We supply dealers and collectors of graded trading cards, which are sealed in rigid plastic slabs.
They need a waterproof hard carry case to take slabs to shows, by car and by air.

1. Volume is 20,000 a year. It is a mid-priced product: cost matters, but not at the expense of the seal or the closure.
2. It holds at least 48 slabs of 81 x 136 x 6 mm. Any slab can be lifted out without moving the others.
3. It also takes slabs of 88 x 138 x 8 mm and 83 x 130 x 9 mm, in smaller numbers, and rigid sleeves 102 mm tall that fingers can grip.
4. The contents are cushioned on all six sides.
5. Outside, with the handle folded, it is at most 300 x 265 x 190 mm.
6. It weighs at most 1.4 kg empty.
7. It meets IP67, and is carried and stored from -40 to 80 °C.
8. After a flight or a cold night, a pressure difference of 10 kPa can be released without tools.
9. One hand carries it. The handle takes 70 N, folds away and leaves at least 30 mm of height directly under the grip.
10. It opens and shuts without tools, with no push above 80 N. A fastening that hasn't engaged must not look shut.
11. The lid opens past upright and stays there.
12. It takes two padlocks with 5 mm shackles.
13. It stands on the edge opposite the handle, and cases stack without sliding.
14. It has a protected flat area for a printed label of at least 80 x 40 mm.

**Design reasoning**

**1. What the brief loads**

- Handle: 70 N is 7.1 kg. With a case of about 1.3 kg, that leaves 5.8 kg of contents, or about 108 g for each of 54 slabs.
- Trapped vacuum: 10 kPa over the 0.256 x 0.197 m inside the seal holds the lid down with about 500 N. Nobody should have to fight that.
- Trapped pressure: a cabin at 75 kPa leaves 26 kPa in a case shut at sea level. That lifts the lid with 1300 N, about 330 N more on each latch. The latches and hinges aren't shown to bear it; this must be worked out before release.
- Seal: I assume that a soft sponge cord pushes back with 0.15 to 0.3 N/mm. Over a loop of 868 mm that is 130 to 260 N. About half goes to the hinges and half to the front, so each of two latches pulls 33 to 65 N. The cord's stiffness must be measured.

**2. Slabs stand in two rows**

Flat piles would bury the lower slabs. One standing row of 48 is 288 mm long before any foam or rim, so it breaks the 300 mm limit. Two rows of 27 take 162 mm each, in pockets of 89 x 165 mm. The 89 mm also admits the wide slab.

With foam between and around them, the rows need an opening of 244 x 185 mm. A 12 mm rim all round makes the case 268 mm long.

The depth adds up from the slab: floor 3.5, pad 6, slab 136, squeezed peaks 5, pad sheet 5 and lid 3.5 make 159 mm. Lid ribs and stacking feet, 4.5 mm each, bring it to 168 mm.

The base is deep and the lid shallow, so the foam still holds the slabs upright when the lid is open. They stand 46 mm above the foam.

**3. Foam that follows a tapered tub**

The base needs 2° of draft to leave its mould. Over 90 mm of foam each wall moves in by 3.1 mm, so a single straight-sided block would be loose at the top or jammed at the bottom. Two 45 mm EVA layers, the lower one 1.5 mm smaller per side, are each pinched near their foot. Sleeves of 102 mm stand 12 mm above the upper layer, enough for fingertips.

**4. A seal that can't be crushed**

A flat gasket between the flanges would carry the weight of every case stacked above. Instead, a 7 mm closed-cell EPDM cord sits in a groove 9.5 mm deep in the lid, and a tongue on the base presses it. When the flanges meet, the cord still has 4.9 mm at the middle of the long sides (30% squeeze) and 4.2 mm at the ends (40%). The tongue rises from 4.6 to 5.3 mm toward the ends because the shells give most there. Latched, I estimate 21 to 33%.

**5. Latches that multiply the thumb**

With a plain snap hook, the hand must press the lid fully home: 65 to 130 N at the front edge, which passes the 80 N limit with a firm cord. I choose a toggle. A link hangs from the lid and carries a lever, whose nose hooks under a catch on the base.

- The lever's tail is 38 mm from its pin and the nose 7.5 mm, a ratio of about 5.
- Shut, the nose lies 2.2 mm past the line through the two pins, so the seal's rebound presses the lever shut. Two barbed tabs also snap 0.8 mm behind beads on the guards.
- A spur on the link stops the tail of an unhooked lever about 2° past its shut angle. The link then stands out from the case and the barbs can't reach their beads.
- The link is glass-filled PP, for stiffness. The lever is nylon, because its tabs bend to about 1.9% strain (3 x 2.8 x 0.8 / (2 x 13.3²)), too much for the link's material.

**6. Hinges, stops and feet in one place**

Each hinge has six interleaved knuckles on a 3 mm stainless pin, 72 mm long, outside the seal. Windows on alternate sides of the knuckles let the two mould halves form the bore without a long core.

Two lugs on the lid land on arched runners on the base at 100°. The lid's weight is then behind the hinge and keeps it open. The same lugs and runners are the feet when the case stands on its rear edge: 153 mm apart one way and about 110 mm the other.

**7. Handle**

The handle turns on two 3 mm pins, each held on both sides of its leg. A leg carries 35 N over a span of 10.7 mm: 35 x 10.7 / 4 = 94 N·mm, or 35 MPa in the pin, which yields at about 200 MPa. The bar under the soft grip is 7.5 x 12 mm with cored slots. At 70 N in the middle of a 98.5 mm span it bears about 16 MPa, modest for glass-filled PP, which breaks near 70 MPa, or about half that at 80 °C. Ridges on the legs click into grooves in the lugs, both folded and upright.

**8. Letting air in**

A membrane vent would work unattended, but it can clog or be punctured. I use a hand valve: a knob on an M5 screw, which squeezes a 2 mm O-ring to 1.5 mm (25%). The ring needs 0.5 mm of lift to relax. At 0.8 mm pitch that is under one turn, and air then passes two slots beside the threaded insert. The user has to remember it.

**9. Shells and how each piece is made**

At 20,000 a year, moulds pay for the shells, latches, handle and knob.

- **Shells:** impact-copolymer PP, since a homopolymer turns brittle near 0 °C. Walls are 3.5 mm, with draft on every rib, and slides form the base's front and rear features.
- **Link and lever:** moulds that part across the width, each with one slide. The link's holes are drilled so that they are parallel.
- **Handle and grip:** PP-GF30, cored from the hidden side, then TPE moulded over the bar.
- **Pins:** cold-formed from stainless wire, with one end knurled to grip.
- **Foam:** layers routed from EVA with round inside corners; floor pad die-cut; lid pad moulded in polyurethane.
- **Label:** die-cut polycarbonate film, 89 x 45 mm, inside a raised frame.
- **Bought:** cord ring, O-ring, M5 x 12 screw and M5 x 8 brass insert.

**10. Assembly**

1. Let the shells cool flat. Press the cord into the lid without stretching it, and stick on the lid pad and the label.
2. Glue the floor pad and foam layers together and press them into the base.
3. Heat-set the insert, fit the O-ring to the knob and screw it in.
4. Pin the handle, driving the pins through the holes in the outer guards.
5. Mesh the knuckles with the lid open, so the cord isn't squeezed, and drive in the hinge pins, plain end first.
6. Pin each lever to its link, then each link to the lid.
7. Shut the latches and leak-test.

**11. Check against the brief**

1. Volume: met by the processes chosen. Cost: not costed; moulds and pieces must be quoted.
2. 48 slabs: met, 54, each lifted out singly.
3. Other sizes: they fit, 40 of the 8 mm slabs or 36 of the 9 mm ones. The 130 mm slabs and the sleeves don't reach the lid pad, so they can move up and down, the sleeves by 31 mm. That stays open: foam fillers above them aren't in the model yet and must be added.
4. Cushioning: met, with at least 5 mm of foam above, 6 mm below and 7 mm at the sides, there over the lower 90 mm of each slab. The last slab at each end of a row stands beyond the tips of the pad's peaks and can lift up to 3 mm before it meets their flanks.
5. Size: met, 268 x 237.5 x 168 mm.
6. Mass: about 1.27 kg estimated; to be weighed.
7. IP67 and temperature: to be tested. Long creep may bring the cord's squeeze down to about 15%, so aged samples need the leak test too. The shells need drop tests at -40 °C. Many EVA foams shrink above about 70 °C, so the layers and floor pad need a grade rated for 80 °C, or cross-linked PE.
8. Pressure release: met by geometry, under one turn; flow to be tested. The knob isn't captive and can be lost, and the seal with it; it needs a retainer.
9. Handle: it folds, with about 40 mm directly under the grip: met. The valve knob stands just beside that space, 24 mm below the grip's level. The pins and the bar pass at 70 N by the sums above; the lugs and the wall behind them are to be tested.
10. Push to shut or open a latch: not shown to stay below 80 N. I estimated 30 to 50 N to shut, but if the tabs' roots don't give, dry nylon (2.8 GPa) takes 2 x 43 N x tan (40° + 14°) x 28 / 38 = 87 N. That counts friction of 0.25 (14°), and each tab bent by 0.48 mm, where its ramp ends on the round bead and the slope begins to ease. The tabs must get thinner, unless a fuller sum clears them; then to be tested. An unhooked latch stands out: to be tried with a hard push.
11. Lid: met, 100°.
12. Padlocks: met, 6.5 mm holes. Only about 2.2 mm of plastic lies in front of each hole, so the locks deter rather than resist a lever.
13. Standing and stacking: met. The feet have about 1 mm of play in the lid ribs below.
14. Label: met, 89 x 45 mm.

Still open: the latches and hinges must be shown to bear the pressure trapped on a flight (part 1). Also, ribs up to 5 mm thick on 3.5 mm walls may leave sink marks. They must be thinned or cored, unless the buyer accepts the marks.

design.py (build123d, millimetres) builds the pieces and their assembly, and ends with product, the parts list, where each made piece names the folder of its shop programs. Its other words: bodies: what moves as one, the first standing still; joins: how the copies of a body hold; joints: a tree, each at 0 in the pose drawn; after: joints that move first; holds_by: the pair that keeps a setting, or hand, or load; lifted: off the floor for this move; stops: copies that meet at the end of a range; followers: pushed along until they touch; order: each copy with the way it comes from, and how far; show: about six seconds of the product at work; comes_out: pulls right out; limbs: a latch, tab or flap that bends as part of its piece; yearly: how many are made in a year; spec: the ratings, loads, sizes and flows of such a product; turn: leaves its place by turning; lead: screwed in along its way.

FILE: design.py
"""Sealed hard case for graded card slabs.

The shells are drawn lying on the base: X along the length, Y toward the handle,
Z up from the face where the flanges meet. The case then stands on its hinge side.
"""
from itertools import pairwise
from math import radians, tan

from build123d import *


# Shells; an "offset" is measured outward from the opening
INSIDE_L, INSIDE_W, CORNER_R = 244, 185, 15.5
WALL = 3.5
LID_H, LID_DRAFT, LID_EDGE = 36.5, 6, 12
BASE_H, BASE_DRAFT, BASE_EDGE = 122.5, 2, 12
BAND, BAND_H, SKIRT_H, SKIRT_T = 12, 13, 6, 2.5  # the rim round the seal
RIM_DRAFT, RIB_DRAFT = 2, 0.5
BRIM_Y = 116  # the flange between the latches
LOCK_Y, LOCK_H, LOCK_R = 114.5, 6.5, 24  # the padlock corners
LOCK_HOLE, LOCK_AT = 6.5, (99.5, 109)  # for a 5 mm shackle
LOCK_POCKET, LOCK_SLOT = [(107, 108.5), (120, 105), (129.5, 93)], (93, 107.5)  # coring
PANEL_Y, PANEL_Z, PANEL_SIZE, PANEL_R, PANEL_DEPTH = 9.5, -75, (133, 66), 10, 0.4
DIMPLE_D, DIMPLE_H = 5, 1.5  # where the sprue is drilled off
BAND_Y, FLOOR_Z = INSIDE_W / 2 + BAND, WALL - BASE_H
ROOT_Y = INSIDE_W / 2 - 3  # the base's ribs start here, behind the wall

# Sponge cord, its groove in the lid and its tongue on the base, which rises toward the ends, where the shells give most.
# Latched, the cord is squeezed by 21 to 33%; under a stack or under water the flanges meet, at 30 to 40%
SEAL_D, SEAL_OFFSET, SEAL_Z = 7, 5.75, 6.7
GROOVE_W, GROOVE_H, TONGUE_W, TONGUE_H, TONGUE_RISE = 6.4, 9.5, 3.5, 4.6, 0.7

# Ribs and label
RIB_PITCH, RIB_SPAN, RIB_T, RIB_H = 75, 40.5, 5, 41
RIB_START, RIB_R = 55, 12
FIN_Y, FIN_BEVEL, SHORT_FIN_Y, SHORT_FIN_BEVEL = 114, 14, 101.5, 10
FRAME_L, FRAME_W, FRAME_R, FRAME_T, FRAME_H = 100, 56, 10.5, 5, 2.5
LABEL_T, LABEL_INSET = 0.5, FRAME_T + 0.5
BAY_IN, BAY_OUT = RIB_PITCH - RIB_SPAN / 2, RIB_PITCH + RIB_SPAN / 2
BAY = BAY_IN + RIB_T, BAY_OUT - RIB_T  # the room for a latch

# Pins, each as (length, length of its knurl); the knurl bites in the hole in which the shank runs.
# Rolling raises its crests to 3.5, and it is drawn plain at 3.3
PIN_D, KNURL_D, PIN_HOLE, PIN_CHAMFER = 3, 3.3, 3.2, 0.4
HINGE_PIN, LATCH_PIN = (72, 16), (39.5, 4)
LEVER_PIN, HANDLE_PIN = (26, 3.5), (18, 3.5)

# Hinges; a knuckle runs from its first x to its last, and its window changes side at those between
HINGE_Y, KNUCKLE_R, KNUCKLE_GAP, LID_SWING = -113, 5.5, 0.4, 100
LID_KNUCKLES = [(25, 33, 39, 44), (54.5, 60, 64), (73.5, 79, 85)]
BASE_KNUCKLES = [(44, 49, 54.5), (64, 69, 73.5), (85, 93, 105)]
HINGE_END, HINGE_END_SLANT, HINGE_ROOT = 101.5, 20, 1.5 - BAND_Y
STAND, LUG_H, LUG_X = 120.5, 8.5, (74, 79)  # the lid's lugs are feet and opening stops
GUSSET_Z = -30  # ribs under the base's knuckles
RUNNER_T, ARCH_Y, ARCH_Z, SOLE_Z = 5, 104, (-38, -78), (-102, -112)  # arched ribs in line with the lugs, the rear feet
RUNNER_X, RUNNER_BAY = sum(LUG_X) / 2, (LID_KNUCKLES[-1][0], LID_KNUCKLES[-1][-1])
# A runner's head reaches across to the knuckle beside it. Its side and its ledge slant, as slide and cavity meet there
HEAD_X, HEAD_Z, SHUT_OFF = RUNNER_BAY[0] - 0.5, -11, tan(radians(3))
HEAD_SIDE = Plane((HEAD_X, HINGE_ROOT, 0), z_dir=(1, -SHUT_OFF, tan(radians(RIB_DRAFT))))
HEAD_LEDGE = Plane((0, -STAND, HEAD_Z), z_dir=(0, SHUT_OFF, 1))
STACK_Y, STACK_SIZE, STACK_H, STACK_T = 72, (29, 23), 4.5, 3  # stacking feet

# Latches; points are (y, z)
LINK_AT, LATCH_W, BOSS_W, BOSS_R, EYE_R = (98.5, 18.5), 26, 30.2, 2.6, 3.3
LINK_T, ARM_T, LINK_TIP, LINK_TOP, LINK_END, SPINE_W, SPINE_H = 5, 4.2, 97, 116, -6.5, 6.5, 0.7
WEB_AT, WEB_T = (105.5, 2.5), 3  # the inner corner of the link's web
LEVER_AT, NOSE_AT, NOSE_R = (105, -13), (105.7, -5.5), 1.5  # 2.2 past the line of the pins when shut
LIP_H = 1.2  # the catch's lip, ramped on both sides
EAR_T, EAR_GAP, LEVER_L, TAIL_Z, RIDGE_PITCH = 4, 0.3, 38, -13, 4
EAR_BACK = 6  # the ears reach this far from the pin toward the wall, and carry a nose that is jammed on the catch
SPUR_L, SPUR_T, SPUR_GAP = 20, 3.5, 0.6  # the tail of an unhooked lever lands on this spur 2 degrees past shut, and can't click
# A haunch, cored from both sides, runs from the link's leg down the spur, and bears a push of 100 N on that tail
HAUNCH_H, HAUNCH_L, CORE_AT, CORE_SIZE, CORE_SLANT = 1, 11, (111.3, -14.5), (9, 2.6), 65
# Beyond each of the lever's heels stands a springy tab, whose barb snaps 0.8 deep behind a bead on the guard
HEEL_Z, TAB_Z, TAB_T, TAB_TIP = (-14, -20), (-21.5, -35), 2.8, -10
BARB_AT, BARB_SIZE, BARB_H, BARB_RAMP = (-7.5, sum(TAB_Z) / 2), (4.8, 7), 1.7, 40
BEAD_R, GUARD_BEAD_Y, GUARD_BEAD_Z = 1.7, 99.4, -46
# Two springy fingers in the link snap 0.7 deep past beads on the lid's fins, and hold it clear of the catch
FINGER_Y, FINGER_T, FINGER_END, CLICK_R, CLICK_H = (105.3, 109), 1.5, 1.5, 1.7, 1.3
FIN_BEAD_Y, FIN_BEAD_Z, LINK_OPEN = 112.1, 13, 33
GUARD_T, GUARD_Y = 4.4, 117  # ribs beside the levers; the inner ones and the handle's lugs stand a little above the brim
GUARD_Z, GUARD_END_Z = -60, -78  # they run on past the levers' tails and shield them
LEVER_SWING, LINK_SWING = 90, 102
PLAY = (PIN_HOLE - PIN_D) / 2  # the link's holes lie closer by this, so that it pulls without slack
LINK_HOLES = [(0, -PLAY), (LEVER_AT[0] - LINK_AT[0], LEVER_AT[1] - LINK_AT[1] + PLAY)]
SHOULDER = LINK_END - LEVER_AT[1]  # the lever's ears stop on the link with it

# Handle; its own origin is on the pivot
HANDLE_AT, HANDLE_SWING = (102.5, -48.5), 90
LEG_IN, LEG_OUT, LEG_T, HEEL, WAIST = 46, 52.5, 15, 7.9, (21, 26)
HANDLE_H, HANDLE_T, CROWN_R = 49, 17, 6.5
ARCH_OUT, ARCH_IN = [(LEG_OUT, 36, 12), (43.5, HANDLE_H, 3)], [(30, 39), (LEG_IN, 34, 7)]
HANDLE_WALL, BAR_Y, BAR_H, BAR_T, BAR_SLOT, BAR_PITCH = 2.1, 43, 7.5, 12, (21, 3), 23.5
HANDLE_LUG_X, HANDLE_LUG, PUNCH_HOLE = 41.1, 14, 5  # the pins are driven through holes in the outer guards
# A ridge on each leg springs 0.6 deep into a groove of its lug, upright and folded
DETENT_R, DETENT_H, DETENT_SPAN = 3, 1.6, (8, 13)
GRIP_T, GRIP_MIDDLE, GRIP_END, RECESS = 19, (33, 51.5), (37.5, 50), 0.9
GRIP_ZONE = [(-30.5, 32), (30.5, 32), (40, 53), (-40, 53)]
MIDDLE_RECESS = [(5.5, 30), (5.5, 37), (9, 45.5, 1)]
SIDE_RECESS = [(17, 30), (28.5, 30), (28.5, 38.5), (31, 44, 1), (14, 45, 1), (17, 38)]
SCOOP_X, SCOOP_Y, SCOOP_RAMP = 20, 50.5, (10, 2)  # the shallow dip in the grip's crown

# Valve: a knob moulded round an ISO 4017 M5 screw, a brass insert with air slots beside it, and a 10 x 2 O-ring
VALVE_AT, VALVE_BOSS, AIR_SLOT = (104, -25), 16, (9, 2)
THREAD_D, THREAD_PITCH, SCREW_L, SCREW_AF, SCREW_HEAD, SCREW_SUNK = 5, 0.8, 12, 8, 3.5, 2
INSERT_D, INSERT_L, VENT_D = 6, 8, 5.5
ORING_BORE, ORING_D, SEAT_D, SEAT_H = 10, 2, (10.2, 15.4), 1.5  # the ring is stretched into the knob's groove
KNOB_D, KNOB_H, KNOB_CUP, FLUTES = 22, 7.5, (12.6, 16.6), 9

# Foam for two rows of 27 slabs of 81 x 136 x 6, which press the lid pad's peaks in by 3.
# Rigid sleeves, 102 tall, stand 12 above the layers
POCKET_W, POCKET_L, POCKET_R, POCKET_PITCH = 89, 165, 6.5, 111
LAYER_T, UPPER_OFFSET, LOWER_OFFSET, NOTCH_R = 45, -1.5, -3, 8.5
FLOOR_T, FLOOR_OFFSET = 6, -10
PAD_T, PAD_OFFSET, PEAK_H, PEAK_R, PEAK_PITCH = 5, -0.5, 8, 8, 28

HANGING = (Align.CENTER, Align.CENTER, Align.MAX)


def wall_y(z):
    """The outside of the base's front wall at height z."""
    return INSIDE_W / 2 + WALL + z * tan(radians(BASE_DRAFT))


def outline(offset):
    """The opening's outline, grown by offset."""
    return RectangleRounded(INSIDE_L + 2 * offset, INSIDE_W + 2 * offset, CORNER_R + offset)


def tub(offset, z, height, draft, edge=0):
    """The outline at z, tapering up or down over height, with its far edge rounded."""
    with BuildPart() as body:
        with BuildSketch():
            outline(offset)
        extrude(amount=abs(height), taper=draft)
        if edge:
            fillet(body.faces().sort_by(Axis.Z)[-1].edges(), edge)
    return Pos(Z=z) * Rot(X=180 * (height < 0)) * body.part


def ring(offset, width, z, height):
    """A tongue or groove round the rim, with 1 degree of draft on both flanks."""
    inner = offset - width / 2 + abs(height) * tan(radians(1))
    return tub(offset + width / 2, z, height, 1) - tub(inner, z + height, -height, 1)


def profile(*corners):
    """A face through corners (u, v), or (u, v, radius) where one is rounded."""
    with BuildSketch() as sketch:
        Polygon(*[c[:2] for c in corners], align=None)
        for c in corners:
            if len(c) == 3:
                fillet(sketch.vertices().sort_by_distance(c[:2])[0], c[2])
    face = sketch.face()
    return face if face.normal_at().Z > 0 else -face


def symmetric(corners):
    """The corners of a profile's right half, then those of its left half."""
    return [*corners, *((-u, *rest) for u, *rest in reversed(corners))]


def both_ways(face, reach, draft):
    """A face drawn out to both sides of the XY plane, with draft from there."""
    half = Solid.extrude_taper(face, (0, 0, reach), draft)
    return half + half.mirror(Plane.XY)


def rib(face, x0, x1):
    """A (y, z) profile from x0 to x1, thinning both ways from the parting."""
    with BuildPart() as body:
        with BuildSketch(Plane.YZ.offset(x0 - 1)):
            add(face)
        extrude(amount=x1 - x0 + 2)
        plan = profile((x0, -INSIDE_W), (x1, -INSIDE_W), (x1, INSIDE_W), (x0, INSIDE_W))
        add(both_ways(plan, BASE_H, RIB_DRAFT), mode=Mode.INTERSECT)
    return body.part


def rod(at, d, x0, x1):
    """A cylinder along X through the point (y, z)."""
    return Solid.make_cylinder(d / 2, x1 - x0, Plane((x0, *at), z_dir=(1, 0, 0)))


def pair(*shapes):
    """The shapes, and their mirror images on the left."""
    return [*shapes, *(shape.mirror(Plane.YZ) for shape in shapes)]


def beads(y, start, end):
    """Half-round beads on both sides of both latch bays, thinning from height start to end."""
    taper = tan(radians(RIB_DRAFT))
    at = [Plane((x, y, start), z_dir=(0, 0, end - start)) for x in BAY]
    return pair(*(Solid.make_cone(BEAD_R, BEAD_R - abs(end - start) * taper, abs(end - start), plane) for plane in at))


def knuckles(rows, side, gap=0):
    """One hinge's knuckles with their webs, for the lid (side 1) or the base (side -1). The hinge's ends slant."""
    start, lean = HINGE_END - HINGE_PIN[0], BAND * tan(radians(HINGE_END_SLANT))
    plan = profile((start + lean, HINGE_Y - BAND), (HINGE_END - lean, HINGE_Y - BAND),
                   (HINGE_END + lean, HINGE_Y + BAND), (start - lean, HINGE_Y + BAND))
    with BuildSketch() as section:
        with Locations((HINGE_Y, 0)):
            Circle(KNUCKLE_R)
        add(profile((HINGE_Y, 0), (HINGE_ROOT, 0), (HINGE_ROOT, side * 5), (HINGE_Y + KNUCKLE_R, side * 4), (HINGE_Y, side * 4)))
    return [rib(section.face(), row[0] + gap, row[-1] - gap) & both_ways(plan, BAND_H, RIM_DRAFT) for row in rows]


def windows(rows, side):
    """The windows that open toward side. They alternate, so that the mould's halves form the bore."""
    r = PIN_HOLE / 2
    with BuildSketch(Plane.YZ) as section:
        with Locations((HINGE_Y, 0)):
            Circle(r)
        add(profile((HINGE_Y - r, 0), (HINGE_Y + r, 0), (HINGE_Y + r + 0.3, side * 6), (HINGE_Y - r - 0.3, side * 6)))
    spans = [span for row in rows for span in list(pairwise(row))[side > 0::2]]
    return pair(*(Solid.extrude(Pos(X=x0) * section.sketch.face(), (x1 - x0, 0, 0)) for x0, x1 in spans))


def u_rib(short_leg=False):
    """A U on the lid's face whose legs wrap over the edge as fins."""
    def fin(y, bevel):
        return profile((0, 0), (y, 0), (y - 0.5, RIB_H - bevel, 6), (y - 0.5 - bevel, RIB_H, 6), (0, RIB_H))

    with BuildPart() as body:
        with BuildSketch():
            with Locations((0, RIB_START + 50)):
                RectangleRounded(RIB_SPAN, 100, RIB_R)
            with Locations((0, RIB_START + 60)):
                RectangleRounded(RIB_SPAN - 2 * RIB_T, 120 - 2 * RIB_T, RIB_R - RIB_T, mode=Mode.SUBTRACT)
        extrude(amount=RIB_H + 1, taper=RIB_DRAFT)
        with BuildSketch(Plane.YZ):
            add(fin(FIN_Y, FIN_BEVEL))
        extrude(amount=RIB_SPAN, both=True, mode=Mode.INTERSECT)
        if short_leg:
            with BuildSketch(Plane.YZ):
                with Locations((RIB_START + 60, 0)):
                    Rectangle(100, 100)
                add(fin(SHORT_FIN_Y, SHORT_FIN_BEVEL), mode=Mode.SUBTRACT)
            extrude(amount=-RIB_SPAN, mode=Mode.SUBTRACT)
        crest = [f for f in body.faces() if f.normal_at().Z > 0.012]
        fillet([e for e in Shell(crest).edges() if e.center().Z > 1 and sum(e in f.edges() for f in crest) == 1], 0.8)
    return body.part


def flange(corner_h):
    """The flange beside the latches: the brim over the handle and two padlock corners."""
    with BuildPart() as body:
        with BuildSketch():
            RectangleRounded(INSIDE_L + 2 * BAND, 2 * LOCK_Y, LOCK_R)
        extrude(amount=corner_h, taper=RIM_DRAFT)
        fillet(body.faces().sort_by(Axis.Z)[-1].edges(), 1)
        Box(2 * BAY_OUT - RIB_T, 3 * LOCK_Y, 3 * corner_h, mode=Mode.SUBTRACT)
        with BuildSketch():
            RectangleRounded(2 * (BAY_IN + RIB_T) - 1, 2 * BRIM_Y, 3)
        extrude(amount=WALL, taper=RIM_DRAFT)
        split(bisect_by=Plane.XZ.offset(CORNER_R - INSIDE_W / 2), keep=Keep.BOTTOM)
        with Locations(LOCK_AT, (-LOCK_AT[0], LOCK_AT[1])):
            Hole(LOCK_HOLE / 2)
    return body.part


def make_lid():
    crown = tub(WALL, 0, LID_H, LID_DRAFT, LID_EDGE)
    with BuildPart() as band:
        add([crown, tub(BAND, 0, BAND_H, RIM_DRAFT, 1.5)])
        fillet(band.faces().filter_by(Plane.XY).sort_by(Axis.Z)[1].inner_wires()[0].edges(), 1.5)
    with BuildPart() as lid:
        add(crown)
        # Ribs: three at the front, three at the rear, whose outermost legs are short
        u = u_rib()
        add(pair(Pos(X=RIB_PITCH) * u, Pos(X=RIB_PITCH) * Rot(Z=180) * u_rib(short_leg=True)) + [u, Rot(Z=180) * u])
        fillet([e for e in lid.edges(Select.NEW) if e.center().Z > 1], 1)
        add([band.part, flange(LOCK_H), *beads(FIN_BEAD_Y, 0, FIN_BEAD_Z)])
        # Label frame
        with BuildSketch(Plane.XY.offset(LID_H)):
            RectangleRounded(FRAME_L, FRAME_W, FRAME_R)
            offset(amount=-FRAME_T, mode=Mode.SUBTRACT)
        extrude(amount=FRAME_H)
        fillet(lid.edges(Select.LAST).group_by(Axis.Z)[-1], 0.8)
        fillet(lid.faces().filter_by(Plane.XY).sort_by(SortBy.AREA)[-2].inner_wires()[0].edges(), 1)
        # Hinges and stop lugs
        add(pair(*knuckles(LID_KNUCKLES, 1)))
        lug = profile((HINGE_ROOT, 0), (HINGE_ROOT, LUG_H), (0.1 - STAND, LUG_H, 1), (-STAND, 0), (HINGE_Y - 4, -3), (HINGE_Y, 0))
        add(pair(rib(lug, *LUG_X)))
        add(windows(LID_KNUCKLES, 1) + windows(LID_KNUCKLES, -1), mode=Mode.SUBTRACT)
        # Room, seal groove, latch pin holes, coring
        add(tub(0, 0, LID_H - WALL, LID_DRAFT, LID_EDGE - WALL), mode=Mode.SUBTRACT)
        add(ring(SEAL_OFFSET, GROOVE_W, 0, GROOVE_H), mode=Mode.SUBTRACT)
        add(pair(rod(LINK_AT, PIN_HOLE, BAY_IN, BAY_OUT)), mode=Mode.SUBTRACT)
        with BuildSketch():
            SlotArc(Edge.make_three_point_arc(*LOCK_POCKET), 4)
            with Locations(LOCK_SLOT):
                SlotOverall(8, 2, rotation=90)
            mirror(about=Plane.YZ)
        extrude(amount=LOCK_H - 3, taper=1, mode=Mode.SUBTRACT)
        with Locations((0, 0, LID_H)):
            Cone(0, DIMPLE_D / 2, DIMPLE_H, align=HANGING, mode=Mode.SUBTRACT)
    return lid.part


def tongue():
    """The seal's tongue, whose round crest sags toward the middle of the long sides."""
    x, top = INSIDE_L / 2 + SEAL_OFFSET + TONGUE_W, TONGUE_H + TONGUE_RISE
    with BuildPart() as body:
        add(ring(SEAL_OFFSET, TONGUE_W, 0, top + 1))
        with BuildSketch(Plane.XZ):
            with BuildLine():
                ThreePointArc((-x, top), (0, TONGUE_H), (x, top))
                Polyline((x, top), (x, 2 * top), (-x, 2 * top), (-x, top))
            make_face()
        extrude(amount=INSIDE_W, both=True, mode=Mode.SUBTRACT)
        fillet(body.faces().sort_by(Axis.Z)[-1].edges(), 1)
    return body.part


def runner():
    """An arched rib on the rear wall: the open lid's lug lands on one end, and the case stands on the other."""
    sole = [Vector(-STAND - HINGE_Y, z).rotate(Axis.Z, LID_SWING) for z in (-2, LUG_H)]
    stop = [(1 - BAND_Y, sole[0].Y + 0.2), *((HINGE_Y + p.X, p.Y) for p in sole)]
    y, z = stop[-1]
    side = profile((-ROOT_Y, -1), (0.9 - BAND_Y, -1), *stop, (y, z - 6, 3), *((-ARCH_Y, z, 15) for z in ARCH_Z),
                   *((-STAND, z, 3) for z in SOLE_Z), (-ROOT_Y, SOLE_Z[1] - 4))
    x, tip = RUNNER_X, RUNNER_T / 2 - (STAND - ROOT_Y) * tan(radians(RIB_DRAFT))
    plan = profile((x - RUNNER_T / 2, -ROOT_Y), (x + RUNNER_T / 2, -ROOT_Y), (x + tip, -STAND), (x - tip, -STAND))
    head = Solid.extrude(Plane.YZ * side, (x, 0, 0)).split(HEAD_SIDE).split(HEAD_LEDGE)
    return head + (Solid.extrude(Plane.YZ * side, (BAY_OUT, 0, 0)) & Solid.extrude(plan, (0, 0, -BASE_H)))


def detent_groove(way, length):
    """The groove in a handle lug that takes the leg's ridge when the leg points along way."""
    start = Vector(LEG_IN + DETENT_R - DETENT_H, *HANDLE_AT) + Vector(way) * (DETENT_SPAN[0] - 1)
    radius = DETENT_R + PLAY
    return Solid.make_cone(radius, radius + length * tan(radians(RIB_DRAFT)), length, Plane(start, z_dir=way))


def panel(depth):
    """The end panel's recess, reaching depth outward from its floor."""
    floor = wall_y(PANEL_Z) + (INSIDE_L - INSIDE_W) / 2 - PANEL_DEPTH
    lean = tan(radians(BASE_DRAFT))
    with BuildSketch(Plane((floor, PANEL_Y, PANEL_Z), x_dir=(0, 1, 0), z_dir=(1, 0, -lean))) as recess:
        RectangleRounded(*PANEL_SIZE, PANEL_R)
    return Solid.extrude(recess.sketch.face(), (depth, 0, 0))


def vent():
    """The insert's stepped hole, and the slots that lead air past it."""
    depth = VALVE_AT[0] - ROOT_Y
    with BuildPart() as hole:
        Cylinder(INSERT_D / 2, INSERT_L + 1, align=HANGING)
        Cylinder(VENT_D / 2, depth, align=HANGING)
        with BuildSketch():
            SlotOverall(*AIR_SLOT, rotation=90)
        extrude(amount=-depth, taper=RIB_DRAFT)
    return Pos(0, *VALVE_AT) * Rot(X=-90) * hole.part

def make_base():
    with BuildPart() as base:
        # Skirt, open at the front and at the runners; flange, body, seal tongue
        add(tub(BAND, 0, -SKIRT_H, RIM_DRAFT, 0.8))
        add(tub(BAND - SKIRT_T, -SKIRT_H, SKIRT_H - WALL, RIM_DRAFT), mode=Mode.SUBTRACT)
        with Locations((0, BAND_Y, -WALL)):
            Box(2 * BAY_OUT - RIB_T, BAND, SKIRT_H, align=HANGING, mode=Mode.SUBTRACT)
        with Locations((0, -BAND_Y, -WALL)), GridLocations(sum(RUNNER_BAY), 0, 2, 1):
            Box(RUNNER_BAY[1] - RUNNER_BAY[0], BAND, SKIRT_H, align=HANGING, mode=Mode.SUBTRACT)
        add(flange(WALL).mirror(Plane.XY))
        add(tub(WALL, 0, -BASE_H, BASE_DRAFT, BASE_EDGE))
        add(tongue())
        add(pair(panel(2)), mode=Mode.SUBTRACT)
        # Latch guards with their beads, and handle lugs with their grooves
        guards = [profile((ROOT_Y, 0), (y, 0), (y - 0.6, GUARD_Z, 10), (ROOT_Y, GUARD_END_Z)) for y in (GUARD_Y, FIN_Y)]
        z = HANDLE_AT[1] - HANDLE_LUG
        lug = profile((ROOT_Y, 0), (GUARD_Y, 0), (GUARD_Y - 0.6, z, 5), (ROOT_Y, z - 0.5))
        add(pair(rib(guards[0], BAY[0] - GUARD_T, BAY[0]), rib(guards[1], BAY[1], BAY[1] + GUARD_T),
                 rib(lug, HANDLE_LUG_X, HANDLE_LUG_X + GUARD_T)))
        add(beads(GUARD_BEAD_Y, -1, GUARD_BEAD_Z))
        add(pair(rod(HANDLE_AT, PIN_HOLE, HANDLE_LUG_X, BAY[0]), rod(HANDLE_AT, PUNCH_HOLE, BAY[1], BAY_OUT),
                 *(detent_groove(way, HANDLE_LUG) for way in ((0, 1, 0), (0, 0, -1)))), mode=Mode.SUBTRACT)
        # Catches: the link lies against the tip, and the lever's nose bears behind the lip
        y, z = NOSE_AT
        seat, top = z + NOSE_R, LINK_TOP - LINK_T
        catch = profile((ROOT_Y, 0), (top, 0), (top, -2), (y + 3, seat - LIP_H), (y + 2, seat - LIP_H), (y + 2 - LIP_H, seat), (ROOT_Y, seat))
        add(pair(rib(catch, BAY[0] - 1, BAY[1] + 1)))
        # Hinges
        inner, middle, outer = knuckles(BASE_KNUCKLES, -1, KNUCKLE_GAP)
        add(pair(inner, middle.split(HEAD_SIDE, Keep.BOTTOM), outer))
        gusset = profile((-ROOT_Y, -1), (HINGE_Y + 3, -1), (HINGE_Y + 3, 1.5 - KNUCKLE_R), (-ROOT_Y, GUSSET_Z))
        add(pair(runner(), *(rib(gusset, x + 1, x + 1 + WALL) for x, *_ in BASE_KNUCKLES)))
        add(windows(BASE_KNUCKLES, 1) + windows(BASE_KNUCKLES, -1), mode=Mode.SUBTRACT)
        # Stacking feet that sit in the ribs of the lid below
        with BuildSketch(Plane.XY.offset(1 - BASE_H)):
            with GridLocations(2 * RIB_PITCH, 2 * STACK_Y, 2, 2):
                RectangleRounded(*STACK_SIZE, RIB_R - RIB_T)
                RectangleRounded(*(size - 2 * STACK_T for size in STACK_SIZE), RIB_R - RIB_T - STACK_T, mode=Mode.SUBTRACT)
        extrude(amount=-STACK_H - 1, taper=RIM_DRAFT)
        # Valve boss
        with Locations(Plane((0, *VALVE_AT), z_dir=(0, 1, 0))):
            Cone(VALVE_BOSS / 2 + 0.3, VALVE_BOSS / 2, VALVE_AT[0] - ROOT_Y, align=HANGING)
        add(vent(), mode=Mode.SUBTRACT)
        # Room and sprue dimple
        add(tub(0, 0, FLOOR_Z, BASE_DRAFT, BASE_EDGE - WALL), mode=Mode.SUBTRACT)
        with Locations(Location((0, 0, -BASE_H), (180, 0, 0))):
            Cone(0, DIMPLE_D / 2, DIMPLE_H, align=HANGING, mode=Mode.SUBTRACT)
    return base.part


def link_hollow():
    """The room between the link's fingers, below its eye."""
    x, low = LATCH_W / 2 - FINGER_T + 0.15, LINK_AT[1]
    with BuildPart() as room:
        with BuildSketch(Plane((0, FINGER_Y[1] - LINK_AT[0] - 19, 0), x_dir=(1, 0, 0), z_dir=(0, 1, 0))):
            add(profile(*symmetric([(x, EYE_R, 1), (x, low)])))
        extrude(amount=20, taper=RIB_DRAFT)
    return room.part


def make_latch_link(drilled=True):
    """A C that reaches from the lid's pin over both flanges; its tongue carries the lever, and a haunched spur stops the lever's tail."""
    eye_y, eye_z = LEVER_AT[0] - LINK_AT[0], LEVER_AT[1] - LINK_AT[1]
    tip, top, end, half = LINK_TIP - LINK_AT[0], LINK_TOP - LINK_AT[0], LINK_END - LINK_AT[1], LINK_T / 2
    spur = eye_y + SHOULDER - SPUR_GAP
    with BuildPart() as link:
        with BuildSketch(mode=Mode.PRIVATE) as side:
            add(profile((tip, EYE_R), (top - 1, EYE_R, 5), (top, -8, 20), (top + HAUNCH_H, eye_z + 2, 12),
                        (spur, eye_z - HAUNCH_L, 10), (spur, eye_z - SPUR_L, 1), (spur - SPUR_T, eye_z - SPUR_L, 1),
                        (spur - 4.5, eye_z - 5, 5), (eye_y - 2, eye_z - half),
                        (eye_y, eye_z + half), (top - LINK_T, eye_z + half, 4.5), (top - LINK_T, EYE_R - ARM_T, 1.5),
                        (0, EYE_R - ARM_T), (0.2 - EYE_R, 1)))
            with Locations((0, 0), (eye_y, eye_z)):
                Circle(EYE_R)
        add(Plane.YZ * both_ways(side.face(), LATCH_W / 2, RIB_DRAFT))
        with Locations(*[(way * (LATCH_W / 2 - EAR_GAP), 0, end) for way in (-1, 1)]):
            Box(2 * EAR_T, 50, 30, align=HANGING, mode=Mode.SUBTRACT)
        # Pockets in both sides of the haunch
        with BuildSketch(mode=Mode.PRIVATE) as core:
            with Locations(Vector(CORE_AT) - LINK_AT):
                SlotOverall(*CORE_SIZE, rotation=CORE_SLANT)
        add(pair(Plane.YZ.offset(WEB_T / 2) * Solid.extrude_taper(core.face(), (0, 0, LATCH_W / 2), -1)), mode=Mode.SUBTRACT)
        # Fingers that hang from a cross rib, each with a click on its tip
        (y0, y1), z = (y - LINK_AT[0] for y in FINGER_Y), FINGER_END - LINK_AT[1]
        add(Plane.YZ * both_ways(profile((y0, 0), (y0, z, 1.5), (y1, z, 1.5), (y1, 0)), LATCH_W / 2, RIB_DRAFT))
        add(link_hollow(), mode=Mode.SUBTRACT)
        add(pair(Solid.make_cone(CLICK_R, 0.5, CLICK_H, Plane((LATCH_W / 2, (y0 + y1) / 2, z + (y1 - y0) / 2), z_dir=(1, 0, 0)))))
        # Raised spine over the shoulder, stiffening web inside it, spacer bosses and pin holes
        spine = profile((top - 8, EYE_R - 0.2), (top - 1 + SPINE_H, EYE_R + SPINE_H, 5), (top + SPINE_H, -8, 20),
                        (top + SPINE_H, end + 5), (top - 2, end), (top - 2, 1))
        y, z = WEB_AT[0] - LINK_AT[0], WEB_AT[1] - LINK_AT[1]
        web = profile((0, 0), (0, 0.4 - EYE_R), (y, 0.4 - EYE_R, 3), (y, z, 3), (top - half, z), (top - half, 0))
        add([Plane.YZ * both_ways(spine, SPINE_W / 2, 1), Plane.YZ * both_ways(web, WEB_T / 2, 1)])
        add(Plane.YZ * both_ways(Face(Wire.make_circle(BOSS_R)), BOSS_W / 2, RIB_DRAFT))
        if drilled:
            add([rod(at, PIN_HOLE, -BOSS_W, BOSS_W) for at in LINK_HOLES], mode=Mode.SUBTRACT)
    return link.part


def lever_hollow():
    """The room between the lever's ears, behind its nose and under its tail; it widens between the tabs."""
    ears, tabs, step = LATCH_W / 2 - EAR_T + 0.25, LATCH_W / 2 - TAB_T + 0.15, -(HEEL_Z[1] + TAB_Z[0]) / 2
    corners = [(ears, -EYE_R - 1.2), (ears, step), (tabs, step), (tabs, LEVER_L + 5)]
    with BuildPart() as room:
        with BuildSketch(Plane((0, SHOULDER - 30, 0), x_dir=(1, 0, 0), z_dir=(0, 1, 0))):
            add(profile(*symmetric(corners)))
        extrude(amount=30, taper=RIB_DRAFT)
    return room.part


def make_latch_lever():
    """A nose that cams under the catch, two ears whose heels stop on the wall, two barbed tabs and a ribbed tail."""
    nose_y, nose_z = NOSE_AT[0] - LEVER_AT[0], NOSE_AT[1] - LEVER_AT[1]
    heel = [(wall_y(LEVER_AT[1] + z) - LEVER_AT[0], z) for z in HEEL_Z]
    top, root, slit = SHOULDER + WALL, SHOULDER - 0.7, HEEL_Z[1] - TAB_Z[0]
    with BuildPart() as lever:
        with BuildSketch(mode=Mode.PRIVATE) as side:
            Circle(EYE_R)
            add(profile((nose_y + NOSE_R, nose_z), (EYE_R, 0), (SHOULDER, TAIL_Z + 3), (SHOULDER, TAIL_Z), (top, TAIL_Z, 2),
                        (top, -LEVER_L, 2), (root, -LEVER_L), (root, TAB_Z[1]), (TAB_TIP, TAB_Z[1], 2), (TAB_TIP, TAB_Z[0]),
                        heel[1], (*heel[0], 3), (-EAR_BACK, 0, 10), (nose_y - NOSE_R, nose_z)))
            with Locations((nose_y, nose_z)):
                Circle(NOSE_R)
            with Locations(*[(top - 0.4, 5 + i * RIDGE_PITCH - LEVER_L) for i in range(4)]):
                Circle(1)
        add(Plane.YZ * both_ways(side.face(), LATCH_W / 2, RIB_DRAFT))
        # The slit that frees the tabs, barbs, room and pin hole
        with BuildSketch(Plane.YZ):
            with Locations((root, TAB_Z[0])):
                SlotOverall(20, slit, align=(Align.MAX, Align.MIN))
        extrude(amount=LATCH_W, both=True, mode=Mode.SUBTRACT)
        barb = Plane.YZ.offset(LATCH_W / 2) * Pos(*BARB_AT) * Face.make_rect(*BARB_SIZE)
        add(pair(Solid.extrude_taper(barb, (BARB_H, 0, 0), 90 - BARB_RAMP)))
        add([lever_hollow(), rod((0, 0), PIN_HOLE, -LATCH_W, LATCH_W)], mode=Mode.SUBTRACT)
    return lever.part


def make_handle():
    arch = profile(*symmetric([*ARCH_IN, (LEG_IN, -HEEL - 1), (LEG_OUT, -HEEL - 1), *ARCH_OUT]))
    zone = profile(*GRIP_ZONE)
    leg, arm = LEG_T / 2, HANDLE_T / 2
    with BuildPart() as handle:
        add(both_ways(arch, arm + 1, 1))
        # From the side: slim legs with a square heel as the upright stop, and a rounded crown
        with BuildSketch(Plane.YZ):
            add(profile((-HEEL, leg, 0.5), (WAIST[0], leg, 8), (WAIST[1], arm, 8), (HANDLE_H - 0.2, arm, CROWN_R),
                        (HANDLE_H + 0.1, 0), (HANDLE_H - 0.2, -arm, CROWN_R), (WAIST[1], -arm, 8), (WAIST[0], -leg, 8),
                        (0.3 - HEEL, -leg, leg - 1), (-HEEL - 0.1, 0)))
        extrude(amount=LEG_OUT + 1, both=True, mode=Mode.INTERSECT)
        # Detent ridges, the bar under the grip, pockets in the hidden side and pivot holes
        ridge = Plane((LEG_IN + DETENT_R - DETENT_H, DETENT_SPAN[0], 0), z_dir=(0, 1, 0))
        add(pair(Solid.make_cylinder(DETENT_R, DETENT_SPAN[1] - DETENT_SPAN[0], ridge)))
        extrude(zone, HANDLE_T, both=True, mode=Mode.SUBTRACT)
        add(both_ways(Pos(Y=BAR_Y) * Face.make_rect(2 * GRIP_ZONE[2][0], BAR_H), BAR_T / 2, 1))
        with BuildSketch(Plane.XY.offset(-arm)):
            add(offset(arch, -HANDLE_WALL, mode=Mode.PRIVATE))
            add(offset(zone, HANDLE_WALL, mode=Mode.PRIVATE), mode=Mode.SUBTRACT)
            with Locations((0, -HEEL)):
                Rectangle(3 * LEG_OUT, HEEL - 1, mode=Mode.SUBTRACT)
            with Locations(*[(i * BAR_PITCH, BAR_Y) for i in (-1, 0, 1)]):
                SlotOverall(*BAR_SLOT)
        extrude(amount=HANDLE_T - 4, taper=0.6, mode=Mode.SUBTRACT)
        add(rod((0, 0), PIN_HOLE, -LEG_OUT, LEG_OUT), mode=Mode.SUBTRACT)
    return handle.part


def grip_body(inset):
    """A bellied bar with a rounded crown, inset from the grip's skin."""
    with BuildPart() as body:
        for x, (low, high) in ((-42, GRIP_END), (0, GRIP_MIDDLE), (42, GRIP_END)):
            low, high, side = low + inset, high - inset, GRIP_T / 2 - inset
            with BuildSketch(Plane.YZ.offset(x)):
                add(profile((low, 0), (low + 0.4, side, 3.5 - inset), (high - 0.4, side, 7 - inset), (high, 0),
                            (high - 0.4, -side, 7 - inset), (low + 0.4, -side, 3.5 - inset)))
        loft()
    return body.part


def make_grip():
    with BuildPart() as grip:
        add(grip_body(0))
        # Three finger recesses run round the underside
        with BuildSketch():
            add([profile(*symmetric(MIDDLE_RECESS)), *pair(profile(*SIDE_RECESS))])
        extrude(amount=GRIP_T, both=True, mode=Mode.SUBTRACT)
        add(grip_body(RECESS))
        scoop = profile(*symmetric([(SCOOP_X, SCOOP_Y, 10), (SCOOP_X + SCOOP_RAMP[0], SCOOP_Y + SCOOP_RAMP[1])]))
        add(both_ways(scoop, GRIP_T, -3), mode=Mode.SUBTRACT)
        extrude(profile(*GRIP_ZONE), GRIP_T, both=True, mode=Mode.INTERSECT)
        add(make_handle(), mode=Mode.SUBTRACT)
    return grip.part


def make_valve_screw():
    with BuildPart() as screw:
        with BuildSketch():
            RegularPolygon(SCREW_AF / 2, 6, major_radius=False)
        extrude(amount=SCREW_HEAD)
        Cylinder(THREAD_D / 2, SCREW_L, align=HANGING)
    return screw.part


def make_valve_insert():
    with BuildPart() as insert:
        Cylinder(INSERT_D / 2, INSERT_L, align=HANGING)
        Hole(THREAD_D / 2)
    return insert.part


def make_valve_knob():
    """A fluted head round the screw, cored from above, with the O-ring's groove in its underside."""
    with BuildPart() as knob:
        with BuildSketch():
            Circle(KNOB_D / 2)
            with PolarLocations(KNOB_D / 2 + 1.3, FLUTES):
                Circle(2.3, mode=Mode.SUBTRACT)
        extrude(amount=KNOB_H, taper=1)
        for (inner, outer), z, depth, taper in ((KNOB_CUP, KNOB_H, -KNOB_H / 2, 1), (SEAT_D, 0, SEAT_H, 0)):
            with BuildSketch(Plane.XY.offset(z)):
                Circle(outer / 2)
                Circle(inner / 2, mode=Mode.SUBTRACT)
            extrude(amount=depth, taper=taper, mode=Mode.SUBTRACT)
        add(Pos(Z=SCREW_SUNK) * make_valve_screw(), mode=Mode.SUBTRACT)
    return knob.part


def make_valve_o_ring():
    with BuildPart() as o_ring:
        Torus((ORING_BORE + ORING_D) / 2, ORING_D / 2)
    return o_ring.part


def make_rim_seal():
    with BuildPart() as seal:
        with BuildSketch(mode=Mode.PRIVATE) as loop:
            outline(SEAL_OFFSET)
        path = loop.wire()
        with BuildSketch(Plane(path @ 0, z_dir=path % 0)):
            Circle(SEAL_D / 2)
        sweep(path=path)
    return seal.part


def pin_section(length, knurl):
    """Half of a pin as (r, z): the knurled end at z = 0, the point at z = length."""
    r, k, c = PIN_D / 2, KNURL_D / 2, PIN_CHAMFER
    return [(0, 0), (k - c / 2, 0), (k, c / 2), (k, knurl), (r, knurl + c), (r, length - c), (r - c, length), (0, length)]


def pin(length, knurl):
    with BuildPart() as body:
        with BuildSketch(Plane.XZ):
            add(profile(*pin_section(length, knurl)))
        revolve(axis=Axis.Z)
    return body.part


def make_hinge_pin():
    return pin(*HINGE_PIN)


def make_latch_pin():
    return pin(*LATCH_PIN)


def make_lever_pin():
    return pin(*LEVER_PIN)


def make_handle_pin():
    return pin(*HANDLE_PIN)


def foam_layer(offset, notched):
    with BuildPart() as layer:
        with BuildSketch():
            outline(offset)
            with GridLocations(POCKET_PITCH, 0, 2, 1):
                RectangleRounded(POCKET_W, POCKET_L, POCKET_R, mode=Mode.SUBTRACT)
            if notched:  # lets the valve's air in
                with Locations((0, INSIDE_W / 2 + offset)):
                    Circle(NOTCH_R, mode=Mode.SUBTRACT)
        extrude(amount=LAYER_T)
    return layer.part


def make_upper_foam():
    return foam_layer(UPPER_OFFSET, notched=True)


def make_lower_foam():
    return foam_layer(LOWER_OFFSET, notched=False)


def make_floor_pad():
    with BuildPart() as pad:
        with BuildSketch():
            outline(FLOOR_OFFSET)
        extrude(amount=FLOOR_T)
    return pad.part


def make_lid_pad():
    with BuildPart() as peak:
        Cone(2, PEAK_R, PEAK_H, align=HANGING)
        fillet(peak.edges().sort_by(Axis.Z)[0], 3)
    with BuildPart() as pad:
        # The sheet follows the lid's cove
        add(tub(PAD_OFFSET, PAD_T + WALL - LID_H, LID_H - WALL, LID_DRAFT, LID_EDGE - WALL))
        split(bisect_by=Plane.XY)
        with GridLocations(PEAK_PITCH, PEAK_PITCH, 8, 6):
            add(peak.part)
        with GridLocations(PEAK_PITCH, PEAK_PITCH, 7, 5):
            add(peak.part)
    return pad.part


def make_label():
    with BuildPart() as label:
        with BuildSketch():
            RectangleRounded(FRAME_L - 2 * LABEL_INSET, FRAME_W - 2 * LABEL_INSET, FRAME_R - LABEL_INSET)
        extrude(amount=LABEL_T)
    return label.part


def place(x=0, y=0, z=0):
    """A place in the lying case, once it stands on its hinge side."""
    return Location((x, -z, y + STAND), (90, 0, 0))


def point(x, y, z):
    return list(place(x, y, z).position)


def pin_places(x, at):
    """Left and right, each with its knurled end outward at x."""
    return [place(side * x, *at) * Rot(Y=-90 * side) for side in (-1, 1)]


if __name__ == "__main__":
    link, lever = make_latch_link(), make_latch_lever()
    hinge_pin, latch_pin, lever_pin, handle_pin = make_hinge_pin(), make_latch_pin(), make_lever_pin(), make_handle_pin()
    valve = place(0, *VALVE_AT) * Rot(X=-90)
    assembly = Compound(children=[
        place() * make_base(),  # Base-1
        place() * make_lid(),  # Lid-1
        place(z=SEAL_Z) * make_rim_seal(),  # Rim seal-1
        place(z=LID_H) * make_label(),  # Label-1
        *[at * hinge_pin for at in pin_places(HINGE_END, (HINGE_Y, 0))],  # Hinge pin
        *[place(x, *LINK_AT) * link for x in (-RIB_PITCH, RIB_PITCH)],  # Latch link
        *[place(x, *LEVER_AT) * lever for x in (-RIB_PITCH, RIB_PITCH)],  # Latch lever
        *[at * latch_pin for at in pin_places(BAY_OUT, LINK_AT)],  # Latch pin
        *[at * lever_pin for at in pin_places(RIB_PITCH + LATCH_W / 2, LEVER_AT)],  # Lever pin
        place(0, *HANDLE_AT) * make_handle(),  # Handle-1
        place(0, *HANDLE_AT) * make_grip(),  # Grip-1
        *[at * handle_pin for at in pin_places(BAY_IN + RIB_T - 0.5, HANDLE_AT)],  # Handle pin
        valve * make_valve_insert(),  # Valve insert-1
        valve * make_valve_knob(),  # Valve knob-1
        valve * Pos(Z=SCREW_SUNK) * make_valve_screw(),  # Valve screw-1
        valve * Pos(Z=SEAT_H / 2) * make_valve_o_ring(),  # Valve O-ring-1
        place(z=FLOOR_Z) * make_floor_pad(),  # Floor pad-1
        place(z=FLOOR_Z + FLOOR_T) * make_lower_foam(),  # Lower foam-1
        place(z=FLOOR_Z + FLOOR_T + LAYER_T) * make_upper_foam(),  # Upper foam-1
        place(z=LID_H - WALL - PAD_T) * make_lid_pad(),  # Lid pad-1
    ])

LEFT, RIGHT, UP, FRONT = [-1, 0, 0], [1, 0, 0], [0, 0, 1], [0, -1, 0]
SIDES = {1: LEFT, 2: RIGHT}

UNLATCHED = {f"{joint} {n}": angle for joint, angle in (("lever", LEVER_SWING), ("link", LINK_OPEN)) for n in SIDES}


def limbs(name, piece, at, box, root, axis):
    """A springy tab on the +X side of a latch piece placed at (x, y, z), and its twin on the -X side."""
    (x0, y0, z0), (x1, y1, z1) = box
    return [{"name": f"{name} {side}", "of": piece, "box": [[min(way * x0, way * x1), y0, z0], [max(way * x0, way * x1), y1, z1]],
             "at": point(at[0] + way * root[0], at[1] + root[1], at[2] + root[2]), "axis": [way * v for v in axis], "range": [0, 4]}
            for side, way in (("left", -1), ("right", 1))]


TABS = [limb for n, way in SIDES.items() for limb in limbs(
    f"tab {n}", f"Latch lever-{n}", (way[0] * RIB_PITCH, *LEVER_AT),
    [(LATCH_W / 2 - EAR_T, TAB_TIP - 1, TAB_Z[1] - 0.7), (LATCH_W, SHOULDER - 1.5, TAB_Z[0] + 0.7)],
    ((LATCH_W - TAB_T) / 2, SHOULDER - 1.5, BARB_AT[1]), [0, 1, 0])]
FINGERS = [limb for n, way in SIDES.items() for limb in limbs(
    f"finger {n}", f"Latch link-{n}", (way[0] * RIB_PITCH, *LINK_AT),
    [(LATCH_W / 2 - EAR_T, FINGER_Y[0] - LINK_AT[0] - 1, -LINK_AT[1]), (LATCH_W, FINGER_Y[1] - LINK_AT[0] + 1, -EYE_R - 1)],
    ((LATCH_W - FINGER_T) / 2, sum(FINGER_Y) / 2 - LINK_AT[0], -EYE_R - 1), UP)]

product = {
    "name": "Sealed hard case for graded card slabs",
    "yearly": 20000,
    "pieces": {
        "Base": {"folder": "base", "material": "PP", "finish": "#2a2a2c plastic"},
        "Lid": {"folder": "lid", "material": "PP", "finish": "#2a2a2c plastic"},
        "Latch link": {"folder": "latch_link", "material": "PP-GF30", "finish": "#2a2a2c plastic"},
        "Latch lever": {"folder": "latch_lever", "material": "PA6", "finish": "#2a2a2c plastic"},
        "Handle": {"folder": "handle", "material": "PP-GF30", "finish": "#2a2a2c plastic"},
        "Grip": {"folder": "grip", "material": "TPE", "finish": "black rubber"},
        "Valve knob": {"folder": "valve_knob", "material": "PP-GF30", "finish": "#2a2a2c plastic"},
        "Valve screw": {"bought": "ISO4017 M5x12", "material": "stainless steel 304", "finish": "stainless steel"},
        "Valve insert": {"bought": "INSERT M5x8"},
        **{f"{kind} pin": {"folder": f"{kind.lower()}_pin", "material": "stainless steel 304", "finish": "stainless steel"}
           for kind in ("Hinge", "Latch", "Lever", "Handle")},
        # The layers and the floor pad are EVA, the lid pad is open-cell polyurethane
        **{name: {"folder": name.lower().replace(" ", "_"), "material": "foam", "finish": "black foam"}
           for name in ("Upper foam", "Lower foam", "Floor pad", "Lid pad")},
        "Label": {"folder": "label", "material": "PC", "finish": "#0c0c0e plastic"},
        # The cord is closed-cell EPDM, drawn round where it is squeezed flat
        "Rim seal": {"bought": "EPDM sponge cord ring 7 x 868, ASTM D1056 2A2", "material": "foam", "finish": "black rubber", "grams": 17},
        "Valve O-ring": {"bought": "ORING 10x2", "material": "silicone"},
    },
    "bodies": {
        "base": ["Base-1"],
        "lid": ["Lid-1", "Rim seal-1", "Label-1", "Lid pad-1", "Latch pin-1", "Latch pin-2"],
        **{f"link {n}": [f"Latch link-{n}"] for n in SIDES},
        **{f"lever {n}": [f"Latch lever-{n}", f"Lever pin-{n}"] for n in SIDES},
        "handle": ["Handle-1", "Grip-1"],
        "knob": ["Valve knob-1", "Valve screw-1", "Valve O-ring-1"],
    },
    "joins": [
        *[[f"{pin}-{n}", host, "press"] for n in SIDES for pin, host in
          (("Hinge pin", "Base-1"), ("Handle pin", "Base-1"), ("Latch pin", "Lid-1"), ("Lever pin", f"Latch lever-{n}"))],
        ["Grip-1", "Handle-1", "overmould"],
        ["Valve knob-1", "Valve screw-1", "overmould"],
        ["Valve insert-1", "Base-1", "press"],
        ["Rim seal-1", "Lid-1", "press"],
        # Both are self-adhesive, with a backing made for PP
        ["Lid pad-1", "Lid-1", "glue"],
        ["Label-1", "Lid-1", "glue"],
        ["Floor pad-1", "Lower foam-1", "glue"],
        ["Lower foam-1", "Upper foam-1", "glue"],
        ["Lower foam-1", "Base-1", "press"],
        ["Upper foam-1", "Base-1", "press"],
    ],
    "joints": [
        # The case is laid on its base to be opened, not held up; there the open lid rests on its stop
        {"name": "lid", "type": "hinge", "on": "base", "moves": "lid", "at": point(0, HINGE_Y, 0), "axis": RIGHT,
         "range": [0, LID_SWING], "after": UNLATCHED, "holds_by": "hand", "lifted": True},
        # Shut, a link is held by its lever's nose behind the lip; swung clear, by its fingers on the fins' beads
        *[{"name": f"link {n}", "type": "hinge", "on": "lid", "moves": f"link {n}", "at": point(way[0] * RIB_PITCH, *LINK_AT), "axis": RIGHT,
           "range": [0, LINK_SWING], "after": {f"lever {n}": LEVER_SWING}, "holds_by": [f"Latch link-{n}", "Lid-1"]} for n, way in SIDES.items()],
        *[{"name": f"lever {n}", "type": "hinge", "on": f"link {n}", "moves": f"lever {n}", "at": point(way[0] * RIB_PITCH, *LEVER_AT), "axis": RIGHT,
           "range": [0, LEVER_SWING], "holds_by": [f"Latch lever-{n}", "Base-1"]} for n, way in SIDES.items()],
        {"name": "handle", "type": "hinge", "on": "base", "moves": "handle", "at": point(0, *HANDLE_AT), "axis": LEFT,
         "range": [0, HANDLE_SWING], "holds_by": ["Handle-1", "Base-1"]},
        {"name": "valve", "type": "screw", "on": "base", "moves": "knob", "at": point(0, *VALVE_AT), "axis": UP,
         "pitch": THREAD_PITCH, "range": [0, 360 * SCREW_L / THREAD_PITCH], "comes_out": True, "holds_by": ["Valve O-ring-1", "Base-1"]},
    ],
    "limbs": TABS + FINGERS,
    "followers": [{"joint": limb["name"], "between": [limb["name"], other], "toward": -1}
                  for group, other in ((TABS, "Base-1"), (FINGERS, "Lid-1")) for limb in group],
    "stops": [
        {"joint": "lid", "at": LID_SWING, "between": ["Lid-1", "Base-1"]},
        {"joint": "handle", "at": 0, "between": ["Handle-1", "Base-1"]},
        {"joint": "valve", "at": 0, "between": ["Valve knob-1", "Base-1"]},
        *[{"joint": f"lever {n}", "at": 0, "between": [f"Latch lever-{n}", "Base-1"]} for n in SIDES],
        *[{"joint": f"lever {n}", "at": LEVER_SWING, "between": [f"Latch lever-{n}", f"Latch link-{n}"]} for n in SIDES],
    ],
    "order": [
        {"put": ["Base-1"]},
        {"group": "insert", "steps": [{"put": ["Floor pad-1"]},
                                      {"put": ["Lower foam-1"], "from": FRONT, "travel": 20},
                                      {"put": ["Upper foam-1"], "from": FRONT, "travel": 20}]},
        {"put": ["@insert"], "from": FRONT, "travel": 130},
        {"put": ["Valve insert-1"], "from": UP, "travel": 15},
        # Knob and grip are moulded round their inserts, not pushed on
        {"group": "valve", "steps": [{"put": ["Valve screw-1"]},
                                     {"put": ["Valve knob-1"], "from": UP, "travel": 20},
                                     {"put": ["Valve O-ring-1"], "from": [0, 0, -1], "travel": 20}]},
        {"put": ["@valve"], "from": UP, "travel": 30, "lead": THREAD_PITCH, "at": point(0, *VALVE_AT)},
        {"group": "handle", "steps": [{"put": ["Handle-1"]}, {"put": ["Grip-1"], "from": UP, "travel": 20}]},
        {"put": ["@handle"], "from": UP, "travel": 30},
        *[{"put": [f"Handle pin-{n}"], "from": way, "travel": 22} for n, way in SIDES.items()],
        {"group": "lid", "steps": [{"put": ["Lid-1"]},
                                   {"put": ["Rim seal-1"], "from": [0, 1, 0], "travel": 20},
                                   {"put": ["Lid pad-1"], "from": [0, 1, 0], "travel": 45},
                                   {"put": ["Label-1"], "from": FRONT, "travel": 10}]},
        {"put": ["@lid"], "from": FRONT, "travel": 30},
        # The hinge pins are driven in with the lid open, while the seal is not yet squeezed
        *[{"put": [f"Hinge pin-{n}"], "from": way, "travel": 80} for n, way in SIDES.items()],
        # A latch is pinned to the lid with its lever raised, and is shut afterwards
        *[step for n, way in SIDES.items() for step in (
            {"group": f"latch {n}", "steps": [{"put": [f"Latch link-{n}"]},
                                              {"put": [f"Latch lever-{n}"], "from": [0, 1, 0], "travel": 30,
                                               "turn": {"at": point(0, *LEVER_AT), "axis": RIGHT, "angle": LEVER_SWING}},
                                              {"put": [f"Lever pin-{n}"], "from": way, "travel": 30}]},
            {"put": [f"@latch {n}"], "path": [[0, LIP_H + 0.1, 0], [0, 0, 30]]},
            {"put": [f"Latch pin-{n}"], "from": way, "travel": 45})],
    ],
    "show": [
        {"move": {"valve": 540, "handle": HANDLE_SWING}, "seconds": 1},
        {"move": {f"lever {n}": LEVER_SWING for n in SIDES}, "seconds": 0.7},
        {"move": {f"link {n}": LINK_OPEN for n in SIDES}, "seconds": 0.4},
        {"move": {f"lever {n}": 0 for n in SIDES}, "seconds": 0.3},
        {"move": {"lid": LID_SWING}, "seconds": 1.4},
        {"move": {"lid": 0}, "seconds": 1.1},
        {"move": {f"lever {n}": LEVER_SWING for n in SIDES}, "seconds": 0.4},
        {"move": {f"link {n}": 0 for n in SIDES}, "seconds": 0.5},
        {"move": {f"lever {n}": 0 for n in SIDES}, "seconds": 0.5},
        {"move": {"valve": 0, "handle": 0}, "seconds": 0.8},
    ],
    "spec": {"size": [269, 180, None], "grams": 1270, "ip": 67,
             "loads": [{"on": "Grip-1", "newtons": 70, "way": UP}],
             "flows": [{"of": "air", "bar": 0.1, "in": point((SEAT_D[1] - 0.7) / 2, VALVE_AT[0] + SEAT_H / 2, VALVE_AT[1]),
                        "out": point(0, VALVE_AT[0] - SCREW_L + 1, VALVE_AT[1]), "open": {"valve": 720}, "shut": {"valve": 0}}]},
}
